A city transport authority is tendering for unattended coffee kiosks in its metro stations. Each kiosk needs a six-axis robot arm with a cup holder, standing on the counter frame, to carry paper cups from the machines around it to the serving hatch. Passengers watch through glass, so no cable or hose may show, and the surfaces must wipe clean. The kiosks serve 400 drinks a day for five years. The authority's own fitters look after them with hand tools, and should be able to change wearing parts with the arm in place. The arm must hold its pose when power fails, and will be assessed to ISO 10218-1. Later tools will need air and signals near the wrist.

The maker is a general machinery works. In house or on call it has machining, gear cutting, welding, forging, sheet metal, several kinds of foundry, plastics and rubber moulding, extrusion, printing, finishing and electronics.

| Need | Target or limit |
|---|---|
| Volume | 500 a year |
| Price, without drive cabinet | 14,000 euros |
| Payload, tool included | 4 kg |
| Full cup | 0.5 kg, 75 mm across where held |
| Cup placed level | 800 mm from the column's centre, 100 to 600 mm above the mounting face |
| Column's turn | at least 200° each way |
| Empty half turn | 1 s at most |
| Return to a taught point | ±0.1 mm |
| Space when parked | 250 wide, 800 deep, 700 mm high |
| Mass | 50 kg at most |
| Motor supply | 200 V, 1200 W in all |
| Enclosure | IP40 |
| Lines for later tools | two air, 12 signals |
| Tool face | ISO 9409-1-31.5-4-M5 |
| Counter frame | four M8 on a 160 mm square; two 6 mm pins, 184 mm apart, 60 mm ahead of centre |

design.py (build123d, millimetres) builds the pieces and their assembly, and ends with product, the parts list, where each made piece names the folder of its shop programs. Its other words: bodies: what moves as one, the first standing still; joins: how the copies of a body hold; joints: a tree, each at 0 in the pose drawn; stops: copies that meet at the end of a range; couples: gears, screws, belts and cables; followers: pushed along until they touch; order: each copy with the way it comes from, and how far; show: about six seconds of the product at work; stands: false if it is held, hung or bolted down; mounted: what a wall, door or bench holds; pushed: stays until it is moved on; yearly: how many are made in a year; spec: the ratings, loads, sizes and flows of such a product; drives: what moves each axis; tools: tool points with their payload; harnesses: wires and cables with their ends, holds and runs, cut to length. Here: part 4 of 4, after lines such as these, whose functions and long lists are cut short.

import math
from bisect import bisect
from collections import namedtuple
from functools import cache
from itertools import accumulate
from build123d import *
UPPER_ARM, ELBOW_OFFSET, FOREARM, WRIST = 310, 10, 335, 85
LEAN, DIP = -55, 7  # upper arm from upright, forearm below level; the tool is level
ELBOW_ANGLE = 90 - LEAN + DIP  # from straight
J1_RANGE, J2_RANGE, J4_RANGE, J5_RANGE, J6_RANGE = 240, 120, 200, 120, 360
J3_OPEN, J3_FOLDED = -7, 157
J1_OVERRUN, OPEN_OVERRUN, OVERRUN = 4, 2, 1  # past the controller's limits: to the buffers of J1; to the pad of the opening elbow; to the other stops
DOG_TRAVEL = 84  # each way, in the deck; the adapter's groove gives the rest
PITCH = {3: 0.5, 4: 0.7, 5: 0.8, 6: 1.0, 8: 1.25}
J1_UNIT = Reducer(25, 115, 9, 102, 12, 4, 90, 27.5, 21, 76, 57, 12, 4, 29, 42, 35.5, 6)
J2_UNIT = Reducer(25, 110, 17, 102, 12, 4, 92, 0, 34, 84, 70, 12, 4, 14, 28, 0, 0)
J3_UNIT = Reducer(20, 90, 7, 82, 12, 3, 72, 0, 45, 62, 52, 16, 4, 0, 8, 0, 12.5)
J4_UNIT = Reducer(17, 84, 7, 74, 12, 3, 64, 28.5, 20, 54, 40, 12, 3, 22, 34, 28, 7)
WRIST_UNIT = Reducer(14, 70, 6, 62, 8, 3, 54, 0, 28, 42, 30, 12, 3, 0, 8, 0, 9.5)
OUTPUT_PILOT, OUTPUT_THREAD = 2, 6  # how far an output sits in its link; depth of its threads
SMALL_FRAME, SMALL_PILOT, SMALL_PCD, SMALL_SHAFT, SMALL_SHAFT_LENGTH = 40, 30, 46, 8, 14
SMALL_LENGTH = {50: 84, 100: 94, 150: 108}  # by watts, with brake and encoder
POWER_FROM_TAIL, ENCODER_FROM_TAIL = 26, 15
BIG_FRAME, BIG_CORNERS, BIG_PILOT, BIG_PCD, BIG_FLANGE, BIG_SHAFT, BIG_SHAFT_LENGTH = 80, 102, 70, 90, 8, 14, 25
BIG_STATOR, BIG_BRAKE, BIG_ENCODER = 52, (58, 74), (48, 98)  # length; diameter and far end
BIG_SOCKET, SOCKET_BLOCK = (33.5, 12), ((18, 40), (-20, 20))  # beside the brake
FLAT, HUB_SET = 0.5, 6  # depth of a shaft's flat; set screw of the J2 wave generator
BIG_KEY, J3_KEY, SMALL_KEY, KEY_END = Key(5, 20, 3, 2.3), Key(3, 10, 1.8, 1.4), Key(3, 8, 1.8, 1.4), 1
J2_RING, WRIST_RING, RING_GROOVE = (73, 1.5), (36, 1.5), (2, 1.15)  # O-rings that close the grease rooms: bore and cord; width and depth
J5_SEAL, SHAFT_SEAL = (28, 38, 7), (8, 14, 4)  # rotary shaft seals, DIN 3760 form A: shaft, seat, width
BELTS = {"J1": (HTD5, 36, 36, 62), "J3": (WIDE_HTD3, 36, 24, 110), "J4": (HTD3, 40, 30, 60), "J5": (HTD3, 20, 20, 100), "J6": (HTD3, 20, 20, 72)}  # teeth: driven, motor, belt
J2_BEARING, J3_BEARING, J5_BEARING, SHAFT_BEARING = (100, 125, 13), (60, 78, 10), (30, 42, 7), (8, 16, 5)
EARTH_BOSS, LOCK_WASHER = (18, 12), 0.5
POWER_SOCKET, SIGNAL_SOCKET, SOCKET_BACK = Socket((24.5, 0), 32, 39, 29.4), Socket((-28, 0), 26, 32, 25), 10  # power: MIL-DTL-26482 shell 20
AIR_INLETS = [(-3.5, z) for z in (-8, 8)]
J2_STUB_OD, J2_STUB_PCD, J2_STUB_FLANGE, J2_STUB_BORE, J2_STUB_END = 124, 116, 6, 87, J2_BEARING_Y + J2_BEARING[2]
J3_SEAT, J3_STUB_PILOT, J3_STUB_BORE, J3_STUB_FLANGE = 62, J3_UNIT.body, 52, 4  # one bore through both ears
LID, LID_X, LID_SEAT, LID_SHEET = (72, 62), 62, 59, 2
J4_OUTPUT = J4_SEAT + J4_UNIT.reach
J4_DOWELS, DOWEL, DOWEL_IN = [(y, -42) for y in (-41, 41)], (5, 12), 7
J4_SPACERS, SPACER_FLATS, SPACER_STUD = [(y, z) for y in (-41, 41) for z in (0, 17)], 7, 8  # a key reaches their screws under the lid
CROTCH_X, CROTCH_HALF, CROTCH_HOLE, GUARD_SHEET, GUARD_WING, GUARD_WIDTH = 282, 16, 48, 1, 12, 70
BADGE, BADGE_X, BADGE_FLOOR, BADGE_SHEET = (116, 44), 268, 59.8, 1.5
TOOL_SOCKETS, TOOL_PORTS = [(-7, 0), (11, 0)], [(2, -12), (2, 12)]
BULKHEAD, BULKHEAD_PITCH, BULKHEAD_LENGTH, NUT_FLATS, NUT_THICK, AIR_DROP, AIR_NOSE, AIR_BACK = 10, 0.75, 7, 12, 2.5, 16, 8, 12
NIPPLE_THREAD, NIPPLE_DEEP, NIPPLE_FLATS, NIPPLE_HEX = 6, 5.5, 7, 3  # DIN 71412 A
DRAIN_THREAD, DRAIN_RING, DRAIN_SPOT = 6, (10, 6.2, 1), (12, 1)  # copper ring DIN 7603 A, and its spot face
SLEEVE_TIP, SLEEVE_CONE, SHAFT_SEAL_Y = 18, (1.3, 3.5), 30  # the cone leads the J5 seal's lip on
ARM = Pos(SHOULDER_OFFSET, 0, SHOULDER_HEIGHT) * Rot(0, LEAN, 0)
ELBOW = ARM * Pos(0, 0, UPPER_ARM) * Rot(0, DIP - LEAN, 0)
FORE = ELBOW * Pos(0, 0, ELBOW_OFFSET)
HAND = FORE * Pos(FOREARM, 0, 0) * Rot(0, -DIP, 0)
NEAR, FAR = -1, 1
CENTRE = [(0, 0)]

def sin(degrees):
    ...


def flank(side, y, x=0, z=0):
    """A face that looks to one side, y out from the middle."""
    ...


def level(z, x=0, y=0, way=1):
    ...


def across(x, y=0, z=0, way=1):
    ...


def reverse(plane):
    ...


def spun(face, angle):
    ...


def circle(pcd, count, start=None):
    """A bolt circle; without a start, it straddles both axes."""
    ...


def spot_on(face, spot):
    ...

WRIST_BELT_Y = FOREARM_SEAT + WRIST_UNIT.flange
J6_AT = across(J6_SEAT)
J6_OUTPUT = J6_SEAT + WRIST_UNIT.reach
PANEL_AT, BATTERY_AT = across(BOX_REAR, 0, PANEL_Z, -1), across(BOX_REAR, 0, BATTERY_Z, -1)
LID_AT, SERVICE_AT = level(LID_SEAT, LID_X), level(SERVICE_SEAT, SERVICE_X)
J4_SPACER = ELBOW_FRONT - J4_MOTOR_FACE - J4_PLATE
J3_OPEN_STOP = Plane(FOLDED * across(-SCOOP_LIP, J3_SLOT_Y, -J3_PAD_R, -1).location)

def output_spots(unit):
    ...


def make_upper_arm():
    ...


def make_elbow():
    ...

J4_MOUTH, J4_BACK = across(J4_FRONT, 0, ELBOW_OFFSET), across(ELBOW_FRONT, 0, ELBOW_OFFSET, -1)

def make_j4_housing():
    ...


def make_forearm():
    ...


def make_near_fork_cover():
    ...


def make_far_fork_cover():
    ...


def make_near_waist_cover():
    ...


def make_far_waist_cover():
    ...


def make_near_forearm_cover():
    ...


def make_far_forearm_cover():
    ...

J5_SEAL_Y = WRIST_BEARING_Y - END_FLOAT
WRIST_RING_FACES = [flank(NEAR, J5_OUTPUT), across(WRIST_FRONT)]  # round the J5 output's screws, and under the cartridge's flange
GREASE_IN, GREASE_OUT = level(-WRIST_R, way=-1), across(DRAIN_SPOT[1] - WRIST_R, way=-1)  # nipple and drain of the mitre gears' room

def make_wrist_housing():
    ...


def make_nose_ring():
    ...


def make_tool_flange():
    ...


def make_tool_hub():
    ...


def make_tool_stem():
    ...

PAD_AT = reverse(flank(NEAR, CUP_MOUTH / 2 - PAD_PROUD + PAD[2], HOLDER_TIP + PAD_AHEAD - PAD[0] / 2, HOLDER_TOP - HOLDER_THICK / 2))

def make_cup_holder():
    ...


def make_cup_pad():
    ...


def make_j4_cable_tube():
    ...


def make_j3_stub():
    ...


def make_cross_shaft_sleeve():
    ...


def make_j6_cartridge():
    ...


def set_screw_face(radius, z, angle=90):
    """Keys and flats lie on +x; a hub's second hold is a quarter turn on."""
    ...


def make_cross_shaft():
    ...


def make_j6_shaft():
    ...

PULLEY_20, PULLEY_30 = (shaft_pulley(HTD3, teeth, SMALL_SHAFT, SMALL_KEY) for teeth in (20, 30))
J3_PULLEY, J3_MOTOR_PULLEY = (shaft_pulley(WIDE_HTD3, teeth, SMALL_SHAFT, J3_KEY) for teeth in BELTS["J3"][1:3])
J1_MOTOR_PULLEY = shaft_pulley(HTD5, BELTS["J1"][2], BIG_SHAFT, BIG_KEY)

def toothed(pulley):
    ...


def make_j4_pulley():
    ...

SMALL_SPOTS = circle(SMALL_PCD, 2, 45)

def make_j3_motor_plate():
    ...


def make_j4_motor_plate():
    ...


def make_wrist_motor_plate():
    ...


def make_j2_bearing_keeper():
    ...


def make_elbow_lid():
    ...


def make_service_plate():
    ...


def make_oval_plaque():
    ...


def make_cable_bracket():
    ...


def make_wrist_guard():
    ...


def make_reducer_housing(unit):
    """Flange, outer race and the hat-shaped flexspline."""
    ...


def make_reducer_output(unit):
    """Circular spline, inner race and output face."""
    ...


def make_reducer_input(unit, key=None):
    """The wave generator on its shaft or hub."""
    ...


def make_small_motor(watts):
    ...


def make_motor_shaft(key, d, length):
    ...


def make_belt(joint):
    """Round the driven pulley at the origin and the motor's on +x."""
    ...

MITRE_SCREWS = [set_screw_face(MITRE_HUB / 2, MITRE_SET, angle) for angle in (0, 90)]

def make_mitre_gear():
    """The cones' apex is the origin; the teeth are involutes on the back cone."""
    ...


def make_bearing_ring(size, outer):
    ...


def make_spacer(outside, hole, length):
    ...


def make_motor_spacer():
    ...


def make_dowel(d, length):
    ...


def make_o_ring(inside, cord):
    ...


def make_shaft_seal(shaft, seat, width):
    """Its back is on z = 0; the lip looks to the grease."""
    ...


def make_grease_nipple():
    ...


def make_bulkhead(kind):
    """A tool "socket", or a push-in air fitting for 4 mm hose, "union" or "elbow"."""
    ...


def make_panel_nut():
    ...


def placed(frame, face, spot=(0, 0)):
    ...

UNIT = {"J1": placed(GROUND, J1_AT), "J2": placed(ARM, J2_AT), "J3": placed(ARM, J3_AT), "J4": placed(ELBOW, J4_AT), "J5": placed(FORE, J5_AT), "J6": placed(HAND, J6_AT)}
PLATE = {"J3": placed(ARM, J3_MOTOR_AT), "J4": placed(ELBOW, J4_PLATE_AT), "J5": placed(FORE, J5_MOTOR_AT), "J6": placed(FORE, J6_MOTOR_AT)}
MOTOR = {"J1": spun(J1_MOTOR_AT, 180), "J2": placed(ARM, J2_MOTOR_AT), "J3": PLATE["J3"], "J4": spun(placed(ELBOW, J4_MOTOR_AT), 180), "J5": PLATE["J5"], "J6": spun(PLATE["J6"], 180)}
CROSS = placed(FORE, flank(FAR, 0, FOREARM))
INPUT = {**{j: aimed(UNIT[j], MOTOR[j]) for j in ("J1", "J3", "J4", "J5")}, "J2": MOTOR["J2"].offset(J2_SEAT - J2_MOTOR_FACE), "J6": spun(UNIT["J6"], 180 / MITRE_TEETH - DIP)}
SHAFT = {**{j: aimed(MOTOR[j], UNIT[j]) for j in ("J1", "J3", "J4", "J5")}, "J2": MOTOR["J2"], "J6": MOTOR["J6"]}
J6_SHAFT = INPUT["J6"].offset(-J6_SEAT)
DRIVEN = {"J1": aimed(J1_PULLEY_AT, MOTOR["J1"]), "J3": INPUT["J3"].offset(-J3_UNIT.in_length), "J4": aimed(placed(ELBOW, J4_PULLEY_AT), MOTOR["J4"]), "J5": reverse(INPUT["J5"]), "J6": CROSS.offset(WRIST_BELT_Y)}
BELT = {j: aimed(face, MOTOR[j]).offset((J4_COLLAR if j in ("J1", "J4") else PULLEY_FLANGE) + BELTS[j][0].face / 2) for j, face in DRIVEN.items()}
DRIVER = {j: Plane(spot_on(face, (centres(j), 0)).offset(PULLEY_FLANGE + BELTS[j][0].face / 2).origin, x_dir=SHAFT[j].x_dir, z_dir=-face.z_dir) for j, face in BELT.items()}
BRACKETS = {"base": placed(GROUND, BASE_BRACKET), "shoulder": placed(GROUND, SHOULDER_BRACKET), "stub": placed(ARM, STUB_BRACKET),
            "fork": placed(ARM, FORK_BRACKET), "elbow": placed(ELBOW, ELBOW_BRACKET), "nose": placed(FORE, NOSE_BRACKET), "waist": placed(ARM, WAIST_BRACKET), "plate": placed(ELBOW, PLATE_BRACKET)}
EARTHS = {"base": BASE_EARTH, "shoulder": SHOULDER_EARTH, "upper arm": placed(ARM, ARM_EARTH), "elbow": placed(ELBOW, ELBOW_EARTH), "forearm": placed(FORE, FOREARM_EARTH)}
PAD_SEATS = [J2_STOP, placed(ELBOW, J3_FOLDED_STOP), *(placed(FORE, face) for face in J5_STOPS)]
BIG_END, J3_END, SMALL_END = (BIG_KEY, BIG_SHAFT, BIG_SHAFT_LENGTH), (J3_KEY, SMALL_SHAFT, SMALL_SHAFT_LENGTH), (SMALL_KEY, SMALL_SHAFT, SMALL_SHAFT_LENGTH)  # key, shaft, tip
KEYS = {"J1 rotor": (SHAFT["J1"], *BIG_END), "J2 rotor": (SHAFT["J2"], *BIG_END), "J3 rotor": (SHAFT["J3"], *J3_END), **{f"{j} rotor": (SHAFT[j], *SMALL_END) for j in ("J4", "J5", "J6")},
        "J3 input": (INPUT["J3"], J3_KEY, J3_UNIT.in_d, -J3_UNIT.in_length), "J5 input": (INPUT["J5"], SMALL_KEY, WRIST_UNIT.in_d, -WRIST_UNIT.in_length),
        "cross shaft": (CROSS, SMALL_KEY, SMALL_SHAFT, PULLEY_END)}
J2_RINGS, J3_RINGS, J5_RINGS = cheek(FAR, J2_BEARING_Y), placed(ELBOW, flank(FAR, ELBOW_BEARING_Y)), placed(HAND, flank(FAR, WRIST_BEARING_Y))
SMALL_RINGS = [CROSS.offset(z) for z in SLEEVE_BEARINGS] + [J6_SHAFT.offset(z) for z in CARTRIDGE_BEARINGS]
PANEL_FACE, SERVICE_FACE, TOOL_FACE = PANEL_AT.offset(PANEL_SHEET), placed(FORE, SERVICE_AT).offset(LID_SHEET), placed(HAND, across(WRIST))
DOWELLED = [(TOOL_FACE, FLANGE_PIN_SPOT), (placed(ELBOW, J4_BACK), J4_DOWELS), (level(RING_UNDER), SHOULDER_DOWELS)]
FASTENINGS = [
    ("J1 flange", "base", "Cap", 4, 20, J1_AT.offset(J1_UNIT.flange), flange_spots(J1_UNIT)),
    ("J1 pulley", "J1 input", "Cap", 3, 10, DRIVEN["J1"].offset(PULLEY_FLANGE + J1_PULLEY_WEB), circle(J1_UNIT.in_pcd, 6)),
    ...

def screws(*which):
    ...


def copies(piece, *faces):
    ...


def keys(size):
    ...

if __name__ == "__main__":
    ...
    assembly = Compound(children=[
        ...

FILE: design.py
        J2_RINGS.location * make_bearing_ring(J2_BEARING, False),  # J2 bearing inner ring-1
        J2_RINGS.location * make_bearing_ring(J2_BEARING, True),  # J2 bearing outer ring-1
        ARM * flank(FAR, J2_STUB_END).location * make_j2_bearing_keeper(),  # J2 bearing keeper-1
        ARM * make_upper_arm(),  # Upper arm-1
        ARM * make_near_waist_cover(),  # Near waist cover-1
        ARM * make_far_waist_cover(),  # Far waist cover-1
        ARM * make_near_fork_cover(),  # Near fork cover-1
        ARM * make_far_fork_cover(),  # Far fork cover-1
        MOTOR["J3"].location * make_small_motor(150),  # Servo 150 W-1
        SHAFT["J3"].location * make_motor_shaft(*J3_END),  # Servo 150 W shaft-1
        PLATE["J3"].location * make_j3_motor_plate(),  # J3 motor plate-1
        DRIVER["J3"].location * toothed(J3_MOTOR_PULLEY),  # J3 motor pulley-1
        DRIVEN["J3"].location * toothed(J3_PULLEY),  # J3 pulley-1
        BELT["J3"].location * make_belt("J3"),  # J3 belt-1
        UNIT["J3"].location * make_reducer_housing(J3_UNIT),  # J3 reducer housing-1
        reverse(placed(ELBOW, flank(NEAR, J3_SEAT + J3_UNIT.flange))).location * make_reducer_output(J3_UNIT),  # J3 reducer output-1
        INPUT["J3"].location * make_reducer_input(J3_UNIT, J3_KEY),  # J3 reducer input-1
        ARM * flank(FAR, 0, 0, UPPER_ARM).location * make_j3_stub(),  # J3 stub-1
        J3_RINGS.location * make_bearing_ring(J3_BEARING, False),  # J3 bearing inner ring-1
        J3_RINGS.location * make_bearing_ring(J3_BEARING, True),  # J3 bearing outer ring-1
        ELBOW * make_elbow(),  # Elbow-1
        ELBOW * LID_AT.location * make_elbow_lid(),  # Elbow lid-1
        ELBOW * make_j4_housing(),  # J4 housing-1
        UNIT["J4"].location * make_reducer_housing(J4_UNIT),  # J4 reducer housing-1
        UNIT["J4"].location * make_reducer_output(J4_UNIT),  # J4 reducer output-1
        INPUT["J4"].location * make_reducer_input(J4_UNIT),  # J4 reducer input-1
        *copies(make_small_motor(100), MOTOR["J4"], MOTOR["J5"]),  # Servo 100 W
        *copies(make_motor_shaft(*SMALL_END), SHAFT["J4"], SHAFT["J5"]),  # Servo 100 W shaft
        PLATE["J4"].location * make_j4_motor_plate(),  # J4 motor plate-1
        *copies(make_motor_spacer(), *(placed(ELBOW, J4_BACK, at) for at in J4_SPACERS)),  # Motor spacer
        DRIVER["J4"].location * toothed(PULLEY_30),  # Pulley 30 teeth-1
        DRIVEN["J4"].location * make_j4_pulley(),  # J4 pulley-1
        BELT["J4"].location * make_belt("J4"),  # J4 belt-1
        FORE * across(J4_OUTPUT).location * make_j4_cable_tube(),  # J4 cable tube-1
        FORE * make_forearm(),  # Forearm-1
        FORE * make_near_forearm_cover(),  # Near forearm cover-1
        FORE * make_far_forearm_cover(),  # Far forearm cover-1
        *copies(make_oval_plaque(), *(placed(FORE, flank(side, BADGE_FLOOR, BADGE_X)) for side in (NEAR, FAR))),  # Oval plaque
        FORE * SERVICE_AT.location * make_service_plate(),  # Service plate-1
        *copies(make_bulkhead("socket"), *(spot_on(SERVICE_FACE, at) for at in TOOL_SOCKETS)),  # Tool socket
        *copies(make_bulkhead("elbow"), *(spot_on(SERVICE_FACE, at) for at in TOOL_PORTS)),  # Air outlet
        *copies(make_panel_nut(), *(spot_on(PANEL_AT, at) for at in AIR_INLETS), *(spot_on(SERVICE_FACE.offset(NUT_THICK), at) for at in TOOL_SOCKETS + TOOL_PORTS)),  # Panel nut
        FORE * Pos(X=CROTCH_X) * make_wrist_guard(),  # Wrist guard-1
        *copies(make_wrist_motor_plate(), PLATE["J5"], PLATE["J6"]),  # Wrist motor plate
        MOTOR["J6"].location * make_small_motor(50),  # Servo 50 W-1
        SHAFT["J6"].location * make_motor_shaft(*SMALL_END),  # Servo 50 W shaft-1
        *copies(toothed(PULLEY_20), DRIVER["J5"], DRIVEN["J5"], DRIVER["J6"], DRIVEN["J6"]),  # Pulley 20 teeth
        BELT["J5"].location * make_belt("J5"),  # J5 belt-1
        BELT["J6"].location * make_belt("J6"),  # J6 belt-1
        *copies(make_reducer_housing(WRIST_UNIT), UNIT["J5"], UNIT["J6"]),  # Wrist reducer housing
        *copies(make_reducer_output(WRIST_UNIT), reverse(placed(HAND, flank(NEAR, WRIST_BELT_Y))), UNIT["J6"]),  # Wrist reducer output
        *copies(make_reducer_input(WRIST_UNIT, SMALL_KEY), INPUT["J5"], INPUT["J6"]),  # Wrist reducer input
        J5_RINGS.location * make_bearing_ring(J5_BEARING, False),  # J5 bearing inner ring-1
        J5_RINGS.location * make_bearing_ring(J5_BEARING, True),  # J5 bearing outer ring-1
        CROSS.location * make_cross_shaft_sleeve(),  # Cross shaft sleeve-1
        CROSS.location * make_cross_shaft(),  # Cross shaft-1
        *copies(make_bearing_ring(SHAFT_BEARING, False), *SMALL_RINGS),  # Shaft bearing inner ring
        *copies(make_bearing_ring(SHAFT_BEARING, True), *SMALL_RINGS),  # Shaft bearing outer ring
        *copies(make_mitre_gear(), CROSS, J6_SHAFT),  # Mitre gear
        J6_SHAFT.location * make_j6_shaft(),  # J6 shaft-1
        HAND * make_wrist_housing(),  # Wrist housing-1
        HAND * GREASE_IN.location * make_grease_nipple(),  # Grease nipple-1
        HAND * GREASE_OUT.location * make_spacer(*DRAIN_RING),  # Drain sealing ring-1
        HAND * reverse(flank(FAR, J5_SEAL_Y)).location * make_shaft_seal(*J5_SEAL),  # J5 seal-1
        reverse(CROSS.offset(SHAFT_SEAL_Y)).location * make_shaft_seal(*SHAFT_SEAL),  # Cross shaft seal-1
        *copies(make_o_ring(*WRIST_RING), *(placed(HAND, face.offset(-RING_GROOVE[1] / 2)) for face in (*WRIST_RING_FACES, J6_AT))),  # Wrist O-ring
        HAND * across(0).location * make_j6_cartridge(),  # J6 cartridge-1
        UNIT["J6"].offset(WRIST_UNIT.flange).location * make_nose_ring(),  # Nose ring-1
        HAND * across(J6_OUTPUT).location * make_tool_flange(),  # Tool flange-1
        *copies(make_dowel(*DOWEL), *(spot_on(face.offset(-DOWEL_IN), at) for face, spots in DOWELLED for at in spots)),  # Dowel
        TOOL_FACE.location * make_tool_hub(),  # Tool hub-1
        HAND * make_tool_stem(),  # Tool stem-1
        HAND * make_cup_holder(),  # Cup holder-1
        HAND * PAD_AT.location * make_cup_pad(),  # Cup pad-1
        *copies(make_cable_bracket(), *BRACKETS.values()),  # Cable bracket
        *keys(SMALL_KEY),  # Key 3x8
        *keys(J3_KEY),  # Key 3x10
        *keys(BIG_KEY),  # Key 5x20
        *screws("Button", 3, 5),  # Button screw M3x5
        *screws("Button", 3, 6),  # Button screw M3x6
        *screws("Button", 3, 8),  # Button screw M3x8
        *screws("Button", 3, 10),  # Button screw M3x10
        *screws("Button", 4, 6),  # Button screw M4x6
        *screws("Button", 4, 8),  # Button screw M4x8
        *screws("Button", 4, 10),  # Button screw M4x10
        *screws("Button", 6, 10),  # Button screw M6x10
        *screws("Cap", 3, 8),  # Cap screw M3x8
        *screws("Cap", 3, 10),  # Cap screw M3x10
        *screws("Cap", 3, 12),  # Cap screw M3x12
        *screws("Cap", 3, 14),  # Cap screw M3x14
        *screws("Cap", 3, 25),  # Cap screw M3x25
        *screws("Cap", 3, 30),  # Cap screw M3x30
        *screws("Cap", 4, 8),  # Cap screw M4x8
        *screws("Cap", 4, 10),  # Cap screw M4x10
        *screws("Cap", 4, 12),  # Cap screw M4x12
        *screws("Cap", 4, 14),  # Cap screw M4x14
        *screws("Cap", 4, 20),  # Cap screw M4x20
        *screws("Cap", 4, 25),  # Cap screw M4x25
        *screws("Cap", 5, 14),  # Cap screw M5x14
        *screws("Cap", 5, 16),  # Cap screw M5x16
        *screws("Cap", 5, 18),  # Cap screw M5x18
        *screws("Cap", 5, 50),  # Cap screw M5x50
        *screws("Cap", 6, 16),  # Cap screw M6x16
        *screws("Cap", 6, 20),  # Cap screw M6x20
        *screws("Cap", 8, 35),  # Cap screw M8x35
        *screws("Set", 3, 3),  # Set screw M3x3
        *screws("Set", 3, 4),  # Set screw M3x4
        *screws("Set", 3, 5),  # Set screw M3x5
        *screws("Set", 5, 8),  # Set screw M5x8
    ])


# ---------------------------------------------------------------- parts list
WHITE = "#f3f4f4 paint"
CASTING, MOULDING = ("aluminium A356", WHITE), ("ABS", WHITE)  # the castings go out to a heat treater for T6 before they are machined
MADE = {
    **dict.fromkeys(["Base", "Shoulder", "Upper arm", "Elbow", "J4 housing", "Forearm"], CASTING),
    **{f"{side} {name} cover": MOULDING for side in ("Near", "Far") for name in ("cheek", "waist", "fork", "forearm")},
    **dict.fromkeys(["Pocket hatch", "Elbow lid", "Service plate", "Wrist guard"], ("aluminium 5052-H32", WHITE)),
    "Battery cover": ("steel DC01", WHITE),
    **dict.fromkeys(["Connector panel", "Bottom plate", "J2 bearing keeper", "J3 motor plate", "J4 motor plate", "Wrist motor plate", "Cable bracket"], ("steel DC01", "zinc steel")),
    "J1 motor plate": ("mild steel S235", "zinc steel"),
    **dict.fromkeys(["J1 adapter", "J2 output cap", "J2 stub", "J3 stub", "Cross shaft sleeve", "Oval block"], ("steel C45", "blackened steel")),
    "J1 stop dog": ("phosphor bronze", "bronze"),  # slides in grease
    **dict.fromkeys(["Cross shaft", "J6 shaft"], ("alloy steel 42CrMo4", "bright steel")),
    **dict.fromkeys(["J1 pulley", "J4 pulley"], ("aluminium 6061-T6", "anodised aluminium")),
    **dict.fromkeys(["J1 cable tube", "J4 cable tube"], ("acetal (POM)", "white plastic")),
    **dict.fromkeys(["Wrist housing", "J6 cartridge", "Nose ring"], ("aluminium 6061-T6", "#141416 paint")),
    **dict.fromkeys(["Tool hub", "Tool stem", "Cup holder"], ("aluminium 6061-T6", WHITE)),
    "Tool flange": ("stainless steel 303", "stainless steel"), "Cup pad": ("rubber EPDM", "black rubber"),
    **dict.fromkeys(["Stop pad", "J3 slot pad"], ("rubber NBR", "white rubber")),  # 90 Shore A
    **dict.fromkeys(["J1 buffer", "J2 buffer"], ("TPU", "#c8892b plastic")),  # polyurethane, 60 Shore D
    "J2 stop block": ("steel C45", "blackened steel"),
    "Oval plaque": ("acrylic", "#4a1a2c plastic"), "Battery board": ("FR4", "green plastic"),
}
pieces = {name: {"folder": name.lower().replace(" ", "_"), "material": material, "finish": finish} for name, (material, finish) in MADE.items()}


def threads(face, spots, size, depth):
    return [{"male": False, "d": size, "pitch": PITCH[size], "from": spot_on(face, at).origin, "to": spot_on(face, at).offset(-depth).origin} for at in spots]


def buy(name, what, material, finish, grams, **more):
    pieces[name] = {"bought": what, "material": material, "finish": finish, "grams": grams, **more}

for name, unit, what, grams in (("J1", J1_UNIT, "hollow high-torque unit 25, 80 to 1, 82 N m, bore 29", (1428, 420, 200)), ("J2", J2_UNIT, "high-torque hat unit 25 for a motor shaft, 100 to 1, 87 N m", (820, 410, 170)),
                                ("J3", J3_UNIT, "high-torque unit 20 with input shaft, 80 to 1, 44 N m", (900, 290, 130)), ("J4", J4_UNIT, "hollow unit 17, 50 to 1, 16 N m, bore 22", (680, 200, 120)),
                                ("Wrist", WRIST_UNIT, "short high-torque unit 14 with input shaft, 50 to 1, 7 N m", (310, 100, 60))):
    what = f"strain wave reducer, {what}, greased, with crossed roller bearing and {'output seal' if unit is J2_UNIT else 'seals'}"
    taps = threads(level(-unit.back - unit.in_length, way=-1), circle(unit.in_pcd, 6), 3, 5.5) if unit.back else threads(set_screw_face(unit.in_d / 2, HUB_SET), CENTRE, 5, 7) if unit.bore else []
    buy(f"{name} reducer housing", what, "alloy steel", "grey steel", grams[0])
    buy(f"{name} reducer output", what, "bearing steel", "bright steel", grams[1], threads=threads(level(unit.reach), output_spots(unit), unit.out_screw, OUTPUT_THREAD))
    buy(f"{name} reducer input", what, "alloy steel", "bright steel", grams[2], threads=taps)
for watts, torque, grams in ((400, 1.27, (1935, 65)), (150, 0.48, (780, 20)), (100, 0.32, (620, 20)), (50, 0.16, (510, 20))):
    what = f"AC servo motor 200 V {watts} W, {torque} N m, 6000 rpm, with keyway, oil seal, 24 V spring brake and absolute encoder"
    buy(f"Servo {watts} W", what, "steel", "black paint", grams[0], threads=threads(Plane.XY, SMALL_SPOTS, 3, 7) if watts in SMALL_LENGTH else [])
    buy(f"Servo {watts} W shaft", what, "steel", "bright steel", grams[1])
for joint, (tooth, _, _, teeth) in BELTS.items():
    buy(f"{joint} belt", f"timing belt round-tooth {tooth.pitch} mm, high-torque, glass cord, {tooth.belt} wide, endless, {teeth * tooth.pitch} long, {teeth} teeth", "rubber", "black rubber",
        round(teeth * tooth.pitch ** 2 * tooth.belt / 1400), flexible=True)
for name, pulley, shaft, grams in (("J1 motor pulley", J1_MOTOR_PULLEY, BIG_SHAFT, 70), ("J3 motor pulley", J3_MOTOR_PULLEY, SMALL_SHAFT, 9), ("J3 pulley", J3_PULLEY, SMALL_SHAFT, 23),
                                   ("Pulley 30 teeth", PULLEY_30, SMALL_SHAFT, 11), ("Pulley 20 teeth", PULLEY_20, SMALL_SHAFT, 4)):
    buy(name, f"timing pulley HTD {pulley.tooth.pitch}M, {pulley.teeth} teeth, for a {pulley.tooth.belt} mm belt, one flange, bore {shaft} with keyway, anodised", "aluminium 7075-T6", "aluminium", grams,
        threads=threads(pulley.holes.face, CENTRE, pulley.holes.d, pulley.holes.depth - 1))
for joint, size, grams in (("J2", J2_BEARING, 310), ("J3", J3_BEARING, 104), ("J5", J5_BEARING, 26)):
    for ring, share in (("inner", 0.4), ("outer", 0.6)):
        buy(f"{joint} bearing {ring} ring", "deep groove ball bearing 68{:02}-2RS, {} x {} x {}".format(size[0] // 5, *size), "bearing steel", "bright steel", round(grams * share))
for ring, grams in (("inner", 1.5), ("outer", 2.5)):
    buy(f"Shaft bearing {ring} ring", "deep groove ball bearing 688-2RS, {} x {} x {}".format(*SHAFT_BEARING), "bearing steel", "bright steel", grams)
pieces["Dowel"] = {"bought": "ISO2338 {}x{}".format(*DOWEL)}
for name, size in (("J2", J2_RING), ("Wrist", WRIST_RING)):
    pieces[f"{name} O-ring"] = {"bought": "ORING {}x{}".format(*size), "material": "rubber NBR"}
for name, size, grams in (("J5", J5_SEAL, 6), ("Cross shaft", SHAFT_SEAL, 1)):
    buy(f"{name} seal", "rotary shaft seal {} x {} x {}, type A, nbr".format(*size), "rubber NBR", "black rubber", grams)
buy("Drain sealing ring", "copper sealing ring DIN 7603 A 6 x 10 x 1", "copper", "copper", 0.4)
buy("Mitre gear", "mitre gear, module 1, 20 teeth, case-hardened, bore 6", "case-hardening steel", "grey steel", 18, threads=[tap for face in MITRE_SCREWS for tap in threads(face, CENTRE, 3, 4.5)])
# The mitre gears run in 15 ml of NLGI 00 gear grease, filled with the drain open. Their room is shut: warming raises it by 0.15 bar, and the seals bear 0.5.
buy("Grease nipple", "grease nipple M6, DIN 71412 A, taper thread and ball check", "steel", "zinc steel", 3,
    threads=[{"male": True, "d": NIPPLE_THREAD, "pitch": PITCH[NIPPLE_THREAD], "from": [0, 0, 0], "to": [0, 0, -NIPPLE_DEEP]}])
buy("Power socket", "flanged circular socket, shell 20, 41 solder contacts, 600 V 7.5 A", "aluminium", "nickel", 60)
buy("Signal socket", "flanged circular socket, 55 solder contacts, 60 V 2 A", "aluminium", "nickel", 45)
BULKHEAD_THREAD = [{"male": True, "d": BULKHEAD, "pitch": BULKHEAD_PITCH, "from": [0, 0, 0], "to": [0, 0, -BULKHEAD_LENGTH]}]
THREAD_FROM_BELOW = [{**BULKHEAD_THREAD[0], "from": [0, 0, -LID_SHEET], "to": [0, 0, 5]}]
buy("Tool socket", "push-pull panel socket, rear mounted, 10 solder contacts, 30 V 2 A", "brass", "nickel", 6, threads=THREAD_FROM_BELOW)
buy("Air inlet", "push-in bulkhead union for 4 mm hose", "brass", "nickel", 8, threads=BULKHEAD_THREAD)
buy("Air outlet", "push-in bulkhead elbow for 4 mm hose", "brass", "nickel", 9, threads=THREAD_FROM_BELOW)
buy("Panel nut", "panel nut M10x0.75", "brass", "nickel", 1, threads=[{"male": False, "d": BULKHEAD, "pitch": BULKHEAD_PITCH, "from": [0, 0, 0], "to": [0, 0, -NUT_THICK]}])
buy("Earth lock washer", "serrated lock washer DIN 6798 A 4.3", "spring steel", "zinc steel", 0.2)
buy("Board spacer", "spacer sleeve 6 x 3.2 x 5", "PA6", "white plastic", 0.2)
buy("Motor spacer", f"male-female hexagon standoff M4 x {J4_SPACER} + {SPACER_STUD}", "steel", "zinc steel", 6,
    threads=[{"male": True, "d": 4, "pitch": PITCH[4], "from": [0, 0, 0], "to": [0, 0, -SPACER_STUD]}, *threads(level(J4_SPACER), CENTRE, 4, SPACER_STUD + 1)])


def named(*names):
    """Copy names; the first copy where no number is given."""
    return [name if name.startswith("@") or name.rpartition("-")[2].isdigit() else f"{name}-1" for name in names]


def several(name, first, last):
    return [f"{name}-{k}" for k in range(first, last + 1)]


bodies = {
    "base": named("Base"),
    "shoulder": named("Shoulder", "J1 reducer output", "J1 cable tube", "J1 adapter", "Oval block", "Pocket hatch", "Near cheek cover", "Far cheek cover", "J2 output cap", "J2 reducer output",
                      "J2 bearing outer ring", "Cable bracket-2", "Earth lock washer-2", "Stop pad-1", "J2 stop block", "J2 buffer", *several("Dowel", 4, 5)),
    "J1 dog": named("J1 stop dog"),
    "upper arm": named("Upper arm", "J2 reducer housing", "Servo 400 W-2", "J2 stub", "J2 bearing inner ring", "J2 bearing keeper", "Near waist cover", "Far waist cover", "Near fork cover", "Far fork cover", "Servo 150 W",
                       "J3 motor plate", "J3 belt", "J3 reducer housing", "J3 stub", "J3 bearing inner ring", "Cable bracket-3", "Cable bracket-4", "Cable bracket-7",
                       "Earth lock washer-3", "J3 slot pad", *several("J2 O-ring", 1, 2)),
    "elbow": named("Elbow", "J3 reducer output", "J3 bearing outer ring", "Elbow lid", "J4 housing", "J4 reducer housing", "Servo 100 W", "J4 motor plate", *several("Motor spacer", 1, 4), "J4 belt", "Cable bracket-5",
                   "Cable bracket-8", "Earth lock washer-4", "Stop pad-2", *several("Dowel", 2, 3)),
    "forearm": named("Forearm", "J4 reducer output", "J4 cable tube", "Near forearm cover", "Far forearm cover", *several("Oval plaque", 1, 2), "Service plate", *several("Tool socket", 1, 2),
                     *several("Air outlet", 1, 2), *several("Panel nut", 3, 6), "Wrist guard", *several("Wrist motor plate", 1, 2), "Servo 100 W-2", "Servo 50 W", "J5 belt", "J6 belt",
                     "Wrist reducer housing", "Cross shaft sleeve", "Cross shaft seal", "J5 bearing inner ring", *several("Shaft bearing outer ring", 1, 2), "Cable bracket-6", "Earth lock washer-5", *several("Stop pad", 3, 4)),
    "wrist": named("Wrist housing", "Wrist reducer output", "J5 bearing outer ring", "J6 cartridge", *several("Shaft bearing outer ring", 3, 4), "Wrist reducer housing-2", "Nose ring", "Grease nipple",
                   "Drain sealing ring", "J5 seal", *several("Wrist O-ring", 1, 3)),
    "tool": named("Tool flange", "Wrist reducer output-2", "Dowel", "Tool hub", "Tool stem", "Cup holder", "Cup pad"),
    "J1 input": named("J1 reducer input", "J1 pulley"), "J1 rotor": named("Servo 400 W shaft", "J1 motor pulley"),
    "J2 rotor": named("Servo 400 W shaft-2", "J2 reducer input"),
    "J3 input": named("J3 reducer input", "J3 pulley"), "J3 rotor": named("Servo 150 W shaft", "J3 motor pulley"),
    "J4 input": named("J4 reducer input", "J4 pulley"), "J4 rotor": named("Servo 100 W shaft", "Pulley 30 teeth-1"),
    "J5 input": named("Wrist reducer input", "Pulley 20 teeth-2"), "J5 rotor": named("Servo 100 W shaft-2", "Pulley 20 teeth-1"),
    "J6 input": named("Wrist reducer input-2", "J6 shaft", "Mitre gear-2", *several("Shaft bearing inner ring", 3, 4)),
    "cross shaft": named("Cross shaft", "Mitre gear", "Pulley 20 teeth-4", *several("Shaft bearing inner ring", 1, 2)),
    "J6 rotor": named("Servo 50 W shaft", "Pulley 20 teeth-3"),
}

DEEP_SCREWS = {"J2 motor": 110, "J3 output": 100, "J5 output": 70}
drive_in, count = {}, {}  # each fastening as a step of the assembly
for name, body, kind, size, length, face, spots in FASTENINGS:
    piece = f"{kind} screw M{size}x{length}"
    pieces[piece] = {"bought": f"{ {'Cap': 'ISO4762', 'Button': 'ISO7380', 'Set': 'ISO4026'}[kind]} M{size}x{length}", "finish": "zinc steel"}
    names = several(piece, count.get(piece, 0) + 1, count.get(piece, 0) + len(spots))
    count[piece] = count.get(piece, 0) + len(spots)
    bodies[body] += names
    drive_in.setdefault(name, {"put": [], "from": face.z_dir, "travel": DEEP_SCREWS.get(name, length + 15)})["put"] += names
key_in = {}
for body, (shaft, key, *_) in KEYS.items():
    piece = f"Key {key.width}x{key.length}"
    buy(piece, f"parallel key DIN 6885 A {key.width} x {key.width} x {key.length}", "steel C45", "bright steel", round(key.width ** 2 * key.length / 135, 1))
    count[piece] = count.get(piece, 0) + 1
    key_in[body] = {"put": [f"{piece}-{count[piece]}"], "from": shaft.x_dir, "travel": 6}
    bodies[body] += key_in[body]["put"]


# ---------------------------------------------------------------- order of assembly
def put(way, travel, *names):
    return {"put": named(*names), "from": way, "travel": travel}


def group(name, first, *steps):
    return {"group": name, "steps": [{"put": named(*first)}, *steps]}


def reducer(name, k=1):
    return [f"{name} reducer {part}-{k}" for part in ("housing", "output", "input")]


def rings(name, k=1):
    return [f"{name} bearing {ring} ring-{k}" for ring in ("inner", "outer")]


SERVO = {j: [f"Servo {watts} W-{k}", f"Servo {watts} W shaft-{k}"] for j, watts, k in (("J1", 400, 1), ("J2", 400, 2), ("J3", 150, 1), ("J4", 100, 1), ("J5", 100, 2), ("J6", 50, 1))}


def motor_set(joint, plate, pulley):
    way = MOTOR[joint].z_dir
    return group(f"{joint} motor", SERVO[joint], put(way, 40, plate), drive_in[f"{joint} motor"], key_in[f"{joint} rotor"], put(way, 40, pulley), drive_in[f"{joint} driver"])


def earth_screw(body):
    return put(EARTHS[body].z_dir, 20, f"Earth lock washer-{list(EARTHS).index(body) + 1}"), drive_in[f"{body} earth"]


def pad_on(k):
    return put(PAD_SEATS[k - 1].z_dir, 10, f"Stop pad-{k}")


def belt_on(joint):
    return {"put": named(f"{joint} belt"), "in_place": "wound"}  # endless: looped over the pulleys with the motor slid in, then tensioned in the plate's slots


ABOVE, BELOW, FRONT, REAR, NEAR_SIDE, FAR_SIDE = Vector(0, 0, 1), Vector(0, 0, -1), Vector(1, 0, 0), Vector(-1, 0, 0), Vector(0, -1, 0), Vector(0, 1, 0)
ALONG_ARM, ALONG_FOREARM, FOREARM_UP = Plane(ARM).z_dir, Plane(FORE).x_dir, Plane(FORE).z_dir
order = [
    {"put": named("Base")},
    put(ABOVE, 70, *reducer("J1")), drive_in["J1 flange"], put(BELOW, 140, "J1 pulley"), drive_in["J1 pulley"],
    motor_set("J1", "J1 motor plate", "J1 motor pulley"), put(BELOW, 150, "@J1 motor"), drive_in["J1 plate"], belt_on("J1"),
    put(ABOVE, 90, "J1 cable tube"), put(ABOVE, 45, *several("J1 buffer", 1, 2)), put(ABOVE, 45, "J1 stop dog"),
    group("adapter", ["J1 adapter"], put(ABOVE, 30, *several("Dowel", 4, 5))), put(ABOVE, 50, "@adapter"), drive_in["J1 output"], put(ABOVE, 50, "Shoulder"), drive_in["shoulder"],
    pad_on(1), put(ABOVE, 20, "Pocket hatch"), drive_in["hatch"], put(NEAR_SIDE, 20, "Oval block"), drive_in["oval"], drive_in["lift"],
    group("upper arm", ["Upper arm"], put(placed(ARM, J3_OPEN_STOP).z_dir, 10, "J3 slot pad"), put(NEAR_SIDE, 15, "J2 O-ring-1"), put(FAR_SIDE, 90, "J2 O-ring-2"),
          put(FAR_SIDE, 70, "Cable bracket-7"), drive_in["waist bracket"]),
    put(ALONG_ARM, 220, "@upper arm"),
    put(NEAR_SIDE, 70, *reducer("J2")[:2]), drive_in["J2 flange"], put(NEAR_SIDE, 60, "J2 output cap"), drive_in["J2 output"], drive_in["J2 cap"],
    group("J2 stop", ["J2 stop block"], put(FAR_SIDE, 25, "J2 buffer")), put(NEAR_SIDE, 65, "@J2 stop"), drive_in["J2 stop"],
    group("J2 motor", SERVO["J2"], key_in["J2 rotor"], put(NEAR_SIDE, 40, "J2 reducer input"), drive_in["J2 hub"]), put(FAR_SIDE, 160, "@J2 motor"), drive_in["J2 motor"],
    put(FAR_SIDE, 50, "J2 stub"), drive_in["J2 stub"], put(FAR_SIDE, 30, *rings("J2")), put(FAR_SIDE, 20, "J2 bearing keeper"), drive_in["keeper"],
    group("elbow", ["Elbow"], put(FAR_SIDE, 80, "Cable bracket-5"), drive_in["elbow bracket"], put(FAR_SIDE, 30, *rings("J3"))), put(ALONG_ARM, 200, "@elbow"),
    put(NEAR_SIDE, 70, *reducer("J3")), drive_in["J3 flange"], drive_in["J3 output"], put(FAR_SIDE, 40, "J3 stub"), drive_in["J3 stub"],
    key_in["J3 input"], put(NEAR_SIDE, 20, "J3 pulley"), drive_in["J3 pulley"], motor_set("J3", "J3 motor plate", "J3 motor pulley"), put(NEAR_SIDE, 130, "@J3 motor"), drive_in["J3 plate"], belt_on("J3"),
    motor_set("J4", "J4 motor plate", "Pulley 30 teeth"),
    group("J4 drive", ["J4 housing"], pad_on(2), put(ALONG_FOREARM, 110, *reducer("J4")), drive_in["J4 flange"], put(-ALONG_FOREARM, 20, "J4 pulley"), drive_in["J4 pulley"],
          put(-ALONG_FOREARM, 20, *several("Dowel", 2, 3)), put(-ALONG_FOREARM, 30, *several("Motor spacer", 1, 4)), put(-ALONG_FOREARM, 40, "@J4 motor"), drive_in["J4 plate"], belt_on("J4"),
          put(-ALONG_FOREARM, 20, "Cable bracket-8"), drive_in["plate bracket"]),
    put(ALONG_FOREARM, 140, "@J4 drive"), drive_in["J4 housing"], put(ALONG_FOREARM, 120, "J4 cable tube"), put(ALONG_FOREARM, 60, "Forearm"), drive_in["J4 output"],
    {"put": ["Cable bracket-6"], "path": [ALONG_FOREARM * 60, FAR_SIDE * 60]}, drive_in["nose bracket"], put(ALONG_FOREARM, 120, "Wrist guard"), drive_in["guard"], pad_on(3), pad_on(4),
    group("wrist", ["Wrist housing"], put(BELOW, 15, "Grease nipple"), put(REAR, 10, "Drain sealing ring"), drive_in["grease drain"], put(NEAR_SIDE, 25, "Wrist O-ring-1"), put(FRONT, 10, "Wrist O-ring-2")),
    put(FRONT, 100, "@wrist"), put(NEAR_SIDE, 50, *reducer("Wrist")), drive_in["J5 flange"], drive_in["J5 output"], put(FAR_SIDE, 30, "J5 seal"), put(FAR_SIDE, 20, *rings("J5")),
    group("cartridge", ["J6 cartridge"], put(REAR, 20, *rings("Shaft", 3)), put(FRONT, 30, *rings("Shaft", 4)), put(FRONT, 10, "Wrist O-ring-3")),
    group("J6 drive", reducer("Wrist", 2), put(REAR, 20, "J6 shaft"), drive_in["J6 coupling 1"], drive_in["J6 coupling 2"], put(REAR, 50, "@cartridge"),
          put(REAR, 20, "Mitre gear-2"), drive_in["J6 gear 1"], drive_in["J6 gear 2"]),
    put(FRONT, 60, "@J6 drive"), put(FRONT, 40, "Nose ring"), drive_in["J6 flange"], put(FRONT, 20, "Tool flange"), drive_in["J6 output"],
    group("cross drive", ["Cross shaft sleeve"], put(NEAR_SIDE, 20, "Cross shaft seal"), put(NEAR_SIDE, 20, *rings("Shaft", 1)), put(FAR_SIDE, 20, *rings("Shaft", 2)), put(FAR_SIDE, 50, "Cross shaft"),
          put(NEAR_SIDE, 20, "Mitre gear-1"), drive_in["cross gear 1"], drive_in["cross gear 2"], key_in["cross shaft"], put(FAR_SIDE, 20, "Pulley 20 teeth-4"), drive_in["J6 pulley"]),
    put(FAR_SIDE, 50, "@cross drive"), drive_in["sleeve"], key_in["J5 input"], put(NEAR_SIDE, 20, "Pulley 20 teeth-2"), drive_in["J5 pulley"],
    put(FAR_SIDE, 40, *several("Cable bracket", 2, 4)), drive_in["shoulder bracket"], drive_in["stub bracket"], drive_in["fork bracket"],
    put(BELOW, 40, "Cable bracket-1"), drive_in["base bracket"], *(step for body in EARTHS for step in earth_screw(body)),
    group("panel", ["Connector panel"], put(REAR, 30, "Power socket", "Signal socket", *several("Air inlet", 1, 2)), drive_in["sockets"], put(FRONT, 20, *several("Panel nut", 1, 2))),
    put(REAR, 30, "@panel"), drive_in["panel"],
    motor_set("J5", "Wrist motor plate-1", "Pulley 20 teeth-1"), put(NEAR_SIDE, 110, "@J5 motor"), drive_in["J5 plate"],
    motor_set("J6", "Wrist motor plate-2", "Pulley 20 teeth-3"), put(FAR_SIDE, 110, "@J6 motor"), drive_in["J6 plate"], belt_on("J5"), belt_on("J6"),
    group("service plate", ["Service plate"], put(-FOREARM_UP, 30, *several("Tool socket", 1, 2)), put(FOREARM_UP, 20, *several("Panel nut", 3, 4)),
          put(-FOREARM_UP, 30, *several("Air outlet", 1, 2)), put(FOREARM_UP, 20, *several("Panel nut", 5, 6))),
    put(FOREARM_UP, 30, "@service plate"), drive_in["service"],
    put(BELOW, 40, "Bottom plate"), drive_in["bottom"],
    group("battery", ["Battery cover"], put(FRONT, 20, *several("Board spacer", 1, 4)), put(FRONT, 20, "Battery board"), drive_in["board"]), put(REAR, 40, "@battery"), drive_in["battery cover"],
    put(FOREARM_UP, 20, "Elbow lid"), drive_in["lid"],
    *(step for name in ("waist", "fork", "cheek", "forearm") for side, way in (("Near", NEAR_SIDE), ("Far", FAR_SIDE)) for step in (put(way, 70, f"{side} {name} cover"), drive_in[f"{side} {name} cover"])),
    put(NEAR_SIDE, 10, "Oval plaque-1"), put(FAR_SIDE, 10, "Oval plaque-2"), put(FRONT, 20, "Dowel"),
    group("tool", ["Tool stem"], put(REAR, 20, "Tool hub"), drive_in["stem"], put(BELOW, 20, "Cup holder"), drive_in["holder"], put(FAR_SIDE, 15, "Cup pad")), put(FRONT, 20, "@tool"), drive_in["hub"],
]


# ---------------------------------------------------------------- joints and gearing
def hinge(name, on, moves, face, axis, travel=None):
    return {"name": name, "type": "hinge", "on": on, "moves": moves, "at": face.origin, "axis": axis, **({"range": travel} if travel else {})}


AXIS = {"J1": ABOVE, "J2": FAR_SIDE, "J3": FAR_SIDE, "J4": ALONG_FOREARM, "J5": FAR_SIDE, "J6": FRONT}
CARRIER = {"J1": "base", "J2": "upper arm", "J3": "upper arm", "J4": "elbow", "J5": "forearm", "J6": "wrist"}
joints = [
    hinge("J1", "base", "shoulder", UNIT["J1"], AXIS["J1"], [-J1_RANGE, J1_RANGE]),
    hinge("J2", "shoulder", "upper arm", Plane(ARM), AXIS["J2"], [-J2_RANGE - LEAN, J2_RANGE - LEAN]),
    hinge("J3", "upper arm", "elbow", Plane(ELBOW), AXIS["J3"], [J3_OPEN - ELBOW_ANGLE, J3_FOLDED - ELBOW_ANGLE]),
    hinge("J4", "elbow", "forearm", UNIT["J4"], AXIS["J4"], [-J4_RANGE, J4_RANGE]),
    hinge("J5", "forearm", "wrist", Plane(HAND), AXIS["J5"], [DIP - J5_RANGE, DIP + J5_RANGE]),
    hinge("J6", "wrist", "tool", TOOL_FACE, AXIS["J6"], [-J6_RANGE, J6_RANGE]),
    *(hinge(f"{j} input", CARRIER[j], f"{j} input", INPUT[j], AXIS[j]) for j in BELTS),
    *(hinge(f"{j} rotor", CARRIER[j], f"{j} rotor", MOTOR[j], AXIS[j]) for j in ("J1", "J2", "J3", "J4", "J5")),
    hinge("cross shaft", "wrist", "cross shaft", CROSS, FAR_SIDE),  # runs in the forearm's sleeve; its angle counts from the wrist, as the mitre gears see it
    hinge("J6 rotor", "forearm", "J6 rotor", MOTOR["J6"], FAR_SIDE),
    hinge("J1 dog", "base", "J1 dog", UNIT["J1"], AXIS["J1"], [-DOG_TRAVEL, DOG_TRAVEL]),
]
STOPS_MEET = {"J1 dog": [(0, "J1 stop dog", "J1 buffer-1"), (0, "J1 stop dog", "J1 buffer-2")], "J2": [(-OVERRUN, "Upper arm", "Stop pad-1"), (OVERRUN, "Upper arm", "J2 buffer")],
              "J3": [(-OPEN_OVERRUN, "Elbow", "J3 slot pad"), (OVERRUN, "Stop pad-2", "Upper arm")], "J5": [(-OVERRUN, "Nose ring", "Stop pad-4"), (OVERRUN, "Nose ring", "Stop pad-3")]}
stops = [{"joint": joint["name"], "at": limit + past, "between": named(*pair)}
         for joint in joints if joint["name"] in STOPS_MEET for limit, (past, *pair) in zip(joint["range"], STOPS_MEET[joint["name"]])]
couples = [
    *({"follows": follows, "drive": j, "ratio": ratio, "between": [unit[2], unit[1]], "unit": True}
      for j, follows, ratio, unit in (("J1", "J1 input", 80, reducer("J1")), ("J2", "J2 rotor", -100, reducer("J2")), ("J3", "J3 input", 80, reducer("J3")),
                                      ("J4", "J4 input", 50, reducer("J4")), ("J5", "J5 input", 50, reducer("Wrist")), ("J6", "J6 input", 50, reducer("Wrist", 2)))),
    {"follows": "cross shaft", "drive": "J6 input", "ratio": -1, "between": ["Mitre gear-1", "Mitre gear-2"]},
    *({"follows": f"{j} rotor", "drive": driven, "between": [bodies[f"{j} rotor"][1], pulley], "belt": f"{j} belt-1"}
      for j, driven, pulley in (("J1", "J1 input", "J1 pulley-1"), ("J3", "J3 input", "J3 pulley-1"), ("J4", "J4 input", "J4 pulley-1"),
                                ("J5", "J5 input", "Pulley 20 teeth-2"), ("J6", "cross shaft", "Pulley 20 teeth-4"))),
]
# N m rated and peak: the lesser of motor x ratio x 0.7 and what the reducer bears; degrees a second
# At full reach with 4 kg, J2 holds 84 and J3 33 N m: that leaves 120 and 63 of the peak for speeding up.
# 4 kg is the most, and its moment about J5 is limited to 6 N m; the cup tool with a full cup weighs 0.7 kg and takes 1.6.
RATINGS = {"J1": (70, 178, 420), "J2": (87, 204, 336), "J3": (40, 96, 250), "J4": (14, 34, 540), "J5": (7, 23, 623), "J6": (5.4, 16, 720)}

# ---------------------------------------------------------------- wiring
# The controller stands in its own cabinet, with the six servo drivers, the brake outputs and the stop circuit that cuts both.
# Power socket:  U, V, W of each driver, 200 V: 2.6 A to J1 and J2, 1.2 A or less to the others; a brake output of 24 V, 0.4 A each. All are fused in the cabinet.
# Earth:         a wire each to the six motors, and one to a ring on each link from base to forearm: 0.06 ohm at most.
# Signal socket: 5 V, 0.1 A and an RS-485 pair with its screen, earthed at the driver, for each encoder; 24 V, 1 A and eight inputs or outputs for each tool socket.
# Battery board: 3.6 V, 0.1 mA from three lithium cells, which keeps the encoders' turn counts. Each cell has a blocking diode, and 100 ohms limit a short.
# Every wire is insulated for 600 V. Across J1, J3 and J4 they lie loose and greased, with no braid, so that each twists by itself.
# Each solder cup has a shrink sleeve, and the phases go on from the power socket in sleeving, under the partition of the cells' room.
# Both harnesses are soldered to their sockets and tested on the bench, and threaded from their socket plates; they meet in three plug pairs under the far fork cover.
PAIR_D = 2.4  # two cores of 0.7, a braid of 0.2 and a jacket of 0.3


def led(frame, *points):
    return [Plane(frame).from_local_coords(point) for point in points]


def end(copy, by, face, **more):
    return {"on": copy, "by": by, "at": face.origin, "out": face.z_dir, "row": face.x_dir, **more}


def cups(copy, face, count, pitch):
    """The solder cups of a round socket, numbered from its middle outward."""
    grid = sorted(((pitch * (i + k / 2), pitch * k * sin(60)) for i in range(-5, 6) for k in range(-5, 6)), key=lambda p: (round(math.hypot(*p), 1), math.atan2(*p)))
    return end(copy, "solder", face, pins={str(k): spot_on(face, spot).origin for k, spot in enumerate(grid[:count], 1)})


def tie(place, along, centre):
    face = BRACKETS[place]
    return {"tie": f"Cable bracket-{list(BRACKETS).index(place) + 1}", "at": face.from_local_coords(centre), "along": face.from_local_coords(along) - face.origin}


def ring(body, out):
    face = EARTHS[body].offset(LOCK_WASHER)
    return {"on": f"Button screw M4x6-{list(EARTHS).index(body) + 1}", "by": "ring M4", "at": face.origin, "out": out, "row": face.z_dir}


arm = {"name": "Arm", "after": "Button screw M4x6-5", "wires": [], "cables": [], "ends": {
    "power": cups("Power socket-1", reverse(spot_on(PANEL_FACE.offset(-SOCKET_BACK), POWER_SOCKET.at)), 41, 3.3),
    "signal": cups("Signal socket-1", reverse(spot_on(PANEL_FACE.offset(-SOCKET_BACK), SIGNAL_SOCKET.at)), 50, 2.6),
    "battery": {"board": "Battery board-1", "ref": "J1"},
    "base earth": ring("base", [-0.7, 0.7, 0]), "shoulder earth": ring("shoulder", REAR), "upper arm earth": ring("upper arm", -Plane(ARM).x_dir)}}
fore = {"name": "Forearm", "after": "Button screw M4x6-5", "wires": [], "cables": [], "ends": {
    "elbow earth": ring("elbow", -ALONG_FOREARM), "forearm earth": ring("forearm", ALONG_FOREARM)}}
PLUG_PAIRS, pins_used = {"motors": ("Micro-Fit 2x10", 53), "encoders": ("DF11 2x11", 63), "tools": ("DF11 2x10", 71)}, {}
for name, (by, y) in PLUG_PAIRS.items():
    for own, other, way in ((arm, fore, -1), (fore, arm, 1)):
        face = placed(ARM, level(197, -54, y, way))
        own["ends"][name] = {"by": by, "mates": f"{other['name']}.{name}", "body": "upper arm", "at": face.origin, "out": face.z_dir, "row": face.x_dir}


def legs(source, target, pair):
    """The harnesses that a line runs in, each with its two pins."""
    if target.partition(".")[0] in arm["ends"]:
        return [(arm, source, target)]
    pins_used[pair] = pins_used.get(pair, 0) + 1
    return [(arm, source, f"{pair}.{pins_used[pair]}"), (fore, f"{pair}.{pins_used[pair]}", target)]


def connect(net, source, target, pair, kind, amps):
    for harness, start, finish in legs(source, target, pair):
        harness["wires"].append([net, start, finish, f"{kind} PTFE flex 600 V", amps])


def screened_pair(*cores):
    for leg in zip(*(legs(source, target, "encoders") for _, source, target, _ in cores)):
        harness, start, finish = leg[0]
        harness["cables"].append({"kind": "2x0.05 screened twisted pair robot cable, PTFE, 600 V", "d": PAIR_D, "from": start.partition(".")[0], "to": finish.partition(".")[0],
                                  "cores": [[net, a.partition(".")[2], b.partition(".")[2], colour, 0.02] for (net, _, _, colour), (_, a, b) in zip(cores, leg)]})


for k, (j, (motor, _)) in enumerate(SERVO.items()):
    watts = int(motor.split()[1])
    if watts in SMALL_LENGTH:
        size, mouths = "AWG24", [flank(NEAR, SMALL_FRAME / 2, 0, z - SMALL_LENGTH[watts]) for z in (POWER_FROM_TAIL, ENCODER_FROM_TAIL)]
    else:
        size, mouths = "AWG22", [spun(level(-BIG_BRAKE[1], BIG_SOCKET[0], side * BIG_SOCKET[1], -1), 90) for side in (1, -1)]
    for name, by, mouth in zip(("motor", "encoder"), ("Micro-Fit 2x3", "JST GH 7"), mouths):
        (arm if j < "J4" else fore)["ends"][f"{j} {name}"] = end(motor, by, placed(MOTOR[j].location, mouth), keyed="by the length of its branch and a numbered sleeve")
    amps = {400: 2.6, 150: 1.2, 100: 0.9, 50: 0.6}[watts]
    drive = [("U", f"{size} red", amps), ("V", f"{size} white", amps), ("W", f"{size} black", amps), ("PE", f"{size} green-yellow", 0), ("BRAKE+", "AWG26 yellow", 0.4), ("BRAKE-", "AWG26 blue", 0.4)]
    for pin, (net, kind, load) in enumerate(drive, 1):
        connect(net if net == "PE" else f"{j}_{net}", f"power.{6 * k + pin}", f"{j} motor.{pin}", "motors", kind, load)
    for pin, net, colour in ((1, "5V", "red"), (2, "0V", "black")):
        connect(f"{j}_{net}", f"signal.{5 * k + pin}", f"{j} encoder.{pin}", "encoders", f"AWG28 {colour}", 0.1)
    screened_pair(*((f"{j}_{net}", f"signal.{5 * k + pin}", f"{j} encoder.{pin}", colour) for pin, net, colour in ((3, "D+", "green"), (4, "D-", "violet"), (5, "SCREEN", "screen"))))
    for pin, net, colour in ((1, "VBAT", "orange"), (2, "GND", "grey")):
        connect(net, f"battery.{2 * k + pin}", f"{j} encoder.{5 + pin}", "encoders", f"AWG28 {colour}", 0.001)
for pin, body in enumerate(EARTHS, 6 * len(SERVO) + 1):
    connect("PE", f"power.{pin}", f"{body} earth.1", "motors", "AWG20 green-yellow", 0)
for k in (1, 2):
    fore["ends"][f"tool {k}"] = cups(f"Tool socket-{k}", reverse(spot_on(SERVICE_FACE.offset(-BULKHEAD_LENGTH), TOOL_SOCKETS[k - 1])), 10, 1.6)
    for pin, (net, colour, load) in enumerate([("24V", "brown", 1), ("0V", "blue", 1), *((f"IO{n}", "white", 0.1) for n in range(1, 9))], 1):
        connect(f"TOOL{k}_{net}", f"signal.{20 + 10 * k + pin}", f"tool {k}.{pin}", "tools", f"AWG28 {colour}", load)
    arm["ends"][f"air in {k}"] = end(f"Air inlet-{k}", "fitting", reverse(spot_on(PANEL_FACE.offset(-AIR_BACK), AIR_INLETS[k - 1])))
    arm["ends"][f"air out {k}"] = end(f"Air outlet-{k}", "fitting", placed(spot_on(SERVICE_FACE, TOOL_PORTS[k - 1]).location, across(-AIR_NOSE, 0, -AIR_DROP, -1)))
    arm["cables"].append({"kind": "PU hose 4x2.5", "d": 4, "from": f"air in {k}", "to": f"air out {k}"})

arm["holds"] = {"rear": {"at": [-111, 31, 39], "along": [1, 0.15, -0.3]}, "root": {"at": [-78, 39, 24], "along": [1, 0.3, 0]},
                "base": tie("base", (0, 1, 0), (-6.8, 0, 12.5)), "shoulder": tie("shoulder", (0, 0, 1), (-7.8, 3.8, 9)),
                "stub": tie("stub", (0, 0, 1), (-6.7, 0, 12.5)), "waist": tie("waist", (0, -1, 0), (-6.2, 0, 12))}
arm["runs"] = [
    {"via": ["power", 105, [-118, -6, 30], [-104, 26, 20], "root"], "cover": "sleeve"}, {"via": ["power", 82, [-118, -30, 26], [-103, -22, 12], "J1 motor"], "cover": "sleeve"},
    ["signal", 34, "rear", 38, "root"], ["air in 1", 80, "root"], ["air in 2", 85, "root"], ["battery", 135, [-114, 30, 92], [-109, 42, 66], [-102, 43, 40], "root"],
    ["power", 142, [-105, -36, 22], [-72, -44, 30], "base earth"], ["rear", 76, [-94, 36, 24], [-96, 24, 11], "J1 encoder"],
    {"via": ["root", 100, [-25, 62, 18], "base"], "cover": "braid"},
    ["base", 470, [62, 42, 17], [40, -2, 17], [0, 0, 50], [0, 0, 175], [12, 18, 205], "shoulder"],  # twists on the J1 axis, and winds in the loop below
    ["shoulder", 46, [32, 74, 213], [37, 64, 228], "shoulder earth"],
    {"via": ["shoulder", 205, [34, 80, 243], [50, 80, 298], *led(ARM, (-2, 83, 4)), "stub"], "cover": "spiral"},  # loops in the far cheek, where the wrap slides on the cover
    ["stub", 58, *led(ARM, (20, 50, 29)), "J2 motor"], ["stub", 88, *led(ARM, (15, 44, 31), (35, 57, 2)), "J2 encoder"],
    {"via": ["stub", 130, *led(ARM, (0, 30, 46), (-14, 16, 78)), "waist"], "cover": "braid"},
    ["waist", 60, "J3 motor"], ["waist", 65, "J3 encoder"], ["waist", 105, *led(ARM, (-33, 34, 155), (-33, 64, 182)), "upper arm earth"],
    ["waist", 88, "motors"], ["waist", 98, "encoders"], ["waist", 104, "tools"],
    *(["waist", 505, *led(ARM, (-35, 42, 158), (-32, 71, 192), (3 * k - 6, 78, 232), (10 + 3 * k, 80, 272), (6 + 2 * k, 62, 305 - 2 * k)),
       *led(ELBOW, (10 + 2 * k, 32, 10 + 2 * k), (44, 10 + 2 * k, 14 + 2 * k)), *led(FORE, (80, 2.5 * k, 4), (152, 2 * k - 2, 4), (172, 3 * k - 6, 10), (190, 6 * k - 4, 25)), f"air out {n}"] for n, k in ((1, -1), (2, 1)))]  # untied from here on, free to twist
fore["holds"] = {"fork": tie("fork", (0, -1, 0), (-4.8, 0, 12)), "elbow": tie("elbow", (0, -1, 0), (-5, 0, 13)),
                 "plate": tie("plate", (0, 1, 0), (-4.4, 0, 13)), "nose": tie("nose", (0, 0, 1), (-7, 0, 17))}
fore["runs"] = [
    ["motors", 58, "fork"], ["encoders", 57, "fork"], ["tools", 54, "fork"],
    ["fork", 180, *led(ARM, (-28, 79, 278), (-10, 66, 306)), *led(ELBOW, (-12, 42, 4), (-32, 22, 9), (-31, 2, 10)), "elbow"],  # twists on the J3 axis
    ["elbow", 42, *led(ELBOW, (-22, -11, 14)), "elbow earth"],
    ["elbow", 55, *led(FORE, (6, -2, 10), (12, 8, 10)), "J4 motor"], ["elbow", 30, *led(FORE, (0, 3, 4)), "J4 encoder"],
    ["elbow", 122, *led(FORE, (8, -8, 14), (24, -12, 31), (44, -32, 31), (60, -39, 23)), "plate"],
    # loops back over the J4 motor and comes forward on the J4 axis: 600 degrees a metre, where the screened pairs bear 835 and the wires 2500 and more
    ["plate", 330, *led(FORE, (62, 14, 22), (36, 38, 20), (6, 33, 14), (-2, 12, 8), (18, -6, 1), (48, -6, -3), (80, 0, -3), (150, 2, -3)), "nose"],
    ["nose", 75, *led(FORE, (192, 12, -28)), "J5 motor"], ["nose", 85, *led(FORE, (190, 18, -22), (208, 30, -33)), "J5 encoder"],
    ["nose", 120, *led(FORE, (192, 0, -28), (235, -10, -34)), "J6 motor"], ["nose", 120, *led(FORE, (192, -8, -27), (235, -22, -31)), "J6 encoder"],
    ["nose", 95, *led(FORE, (194, 2, 29), (215, 20, 25)), "tool 1"], ["nose", 112, *led(FORE, (194, -3, 24), (225, -3, 25)), "tool 2"],
    ["nose", 85, *led(FORE, (192, 18, 23), (219, 30, 25)), "forearm earth"]]

product = {
    "name": "Six-axis barista arm, 4 kg, with cup holder",
    "yearly": 500,
    "pieces": pieces,
    "bodies": bodies,
    "joins": [named(a, b) + [how] for a, b, how in (
        ("J2 bearing inner ring", "J2 stub", "press"), ("J3 bearing outer ring", "Elbow", "press"), ("J5 bearing outer ring", "Wrist housing", "press"),  # their other rings float
        *((f"Shaft bearing outer ring-{k}", "Cross shaft sleeve" if k < 3 else "J6 cartridge", "press") for k in (1, 2, 3, 4)),
        *((f"Stop pad-{k}", link, "glue") for k, link in enumerate(("Shoulder", "J4 housing", "Forearm", "Forearm"), 1)),
        ("J1 buffer-1", "Base", "glue"), ("J1 buffer-2", "Base", "glue"), ("J2 buffer", "J2 stop block", "glue"), ("J3 slot pad", "Upper arm", "glue"),
        *((f"Dowel-{k}", link, "press") for k, link in enumerate(("Tool flange", "J4 housing", "J4 housing", "J1 adapter", "J1 adapter"), 1)),
        ("J5 seal", "Wrist housing", "press"), ("Cross shaft seal", "Cross shaft sleeve", "press"),
        ("Cup pad", "Cup holder", "glue"), ("Oval plaque-1", "Near forearm cover", "glue"), ("Oval plaque-2", "Far forearm cover", "glue"))],
    "joints": joints,
    "couples": couples,
    "followers": [{"joint": "J1 dog", "between": named("J1 stop dog", "J1 adapter"), "pushed": True}],
    "stops": stops,
    "drives": [{"joint": j, "by": SERVO[j], "rated": rated, "peak": peak, "speed": speed, "brake": True, **({"with": "J5"} if j == "J6" else {})} for j, (rated, peak, speed) in RATINGS.items()],
    "tools": [{"on": "Tool flange-1", "at": TOOL_FACE.origin, "payload_kg": 4}],
    "harnesses": [arm, fore],
    "order": order,
    "show": [{"move": {"J1": 50, "J2": 60, "J3": -22, "J5": -38}, "seconds": 1.3},
             {"move": {"J1": 0, "J2": 25, "J3": -25, "J5": 0}, "seconds": 1},
             {"move": {"J1": -70, "J2": 95, "J3": -85, "J5": -10}, "seconds": 1.4},
             {"move": {"J1": -20, "J2": 45, "J3": -75, "J4": 90, "J5": 50, "J6": -90}, "seconds": 1.1},
             {"move": {"J5": -40}, "seconds": 0.6},
             {"move": dict.fromkeys(RATINGS, 0), "seconds": 1.2}],
    "stands": False,
    "mounted": ["Base-1"],
    "spec": {"grams": 41300, "volts": 200, "watts": 1200, "ip": 40, "mates": [["Tool flange-1", "PCD 31.5"], ["Base-1", "holes 160"]]},
}
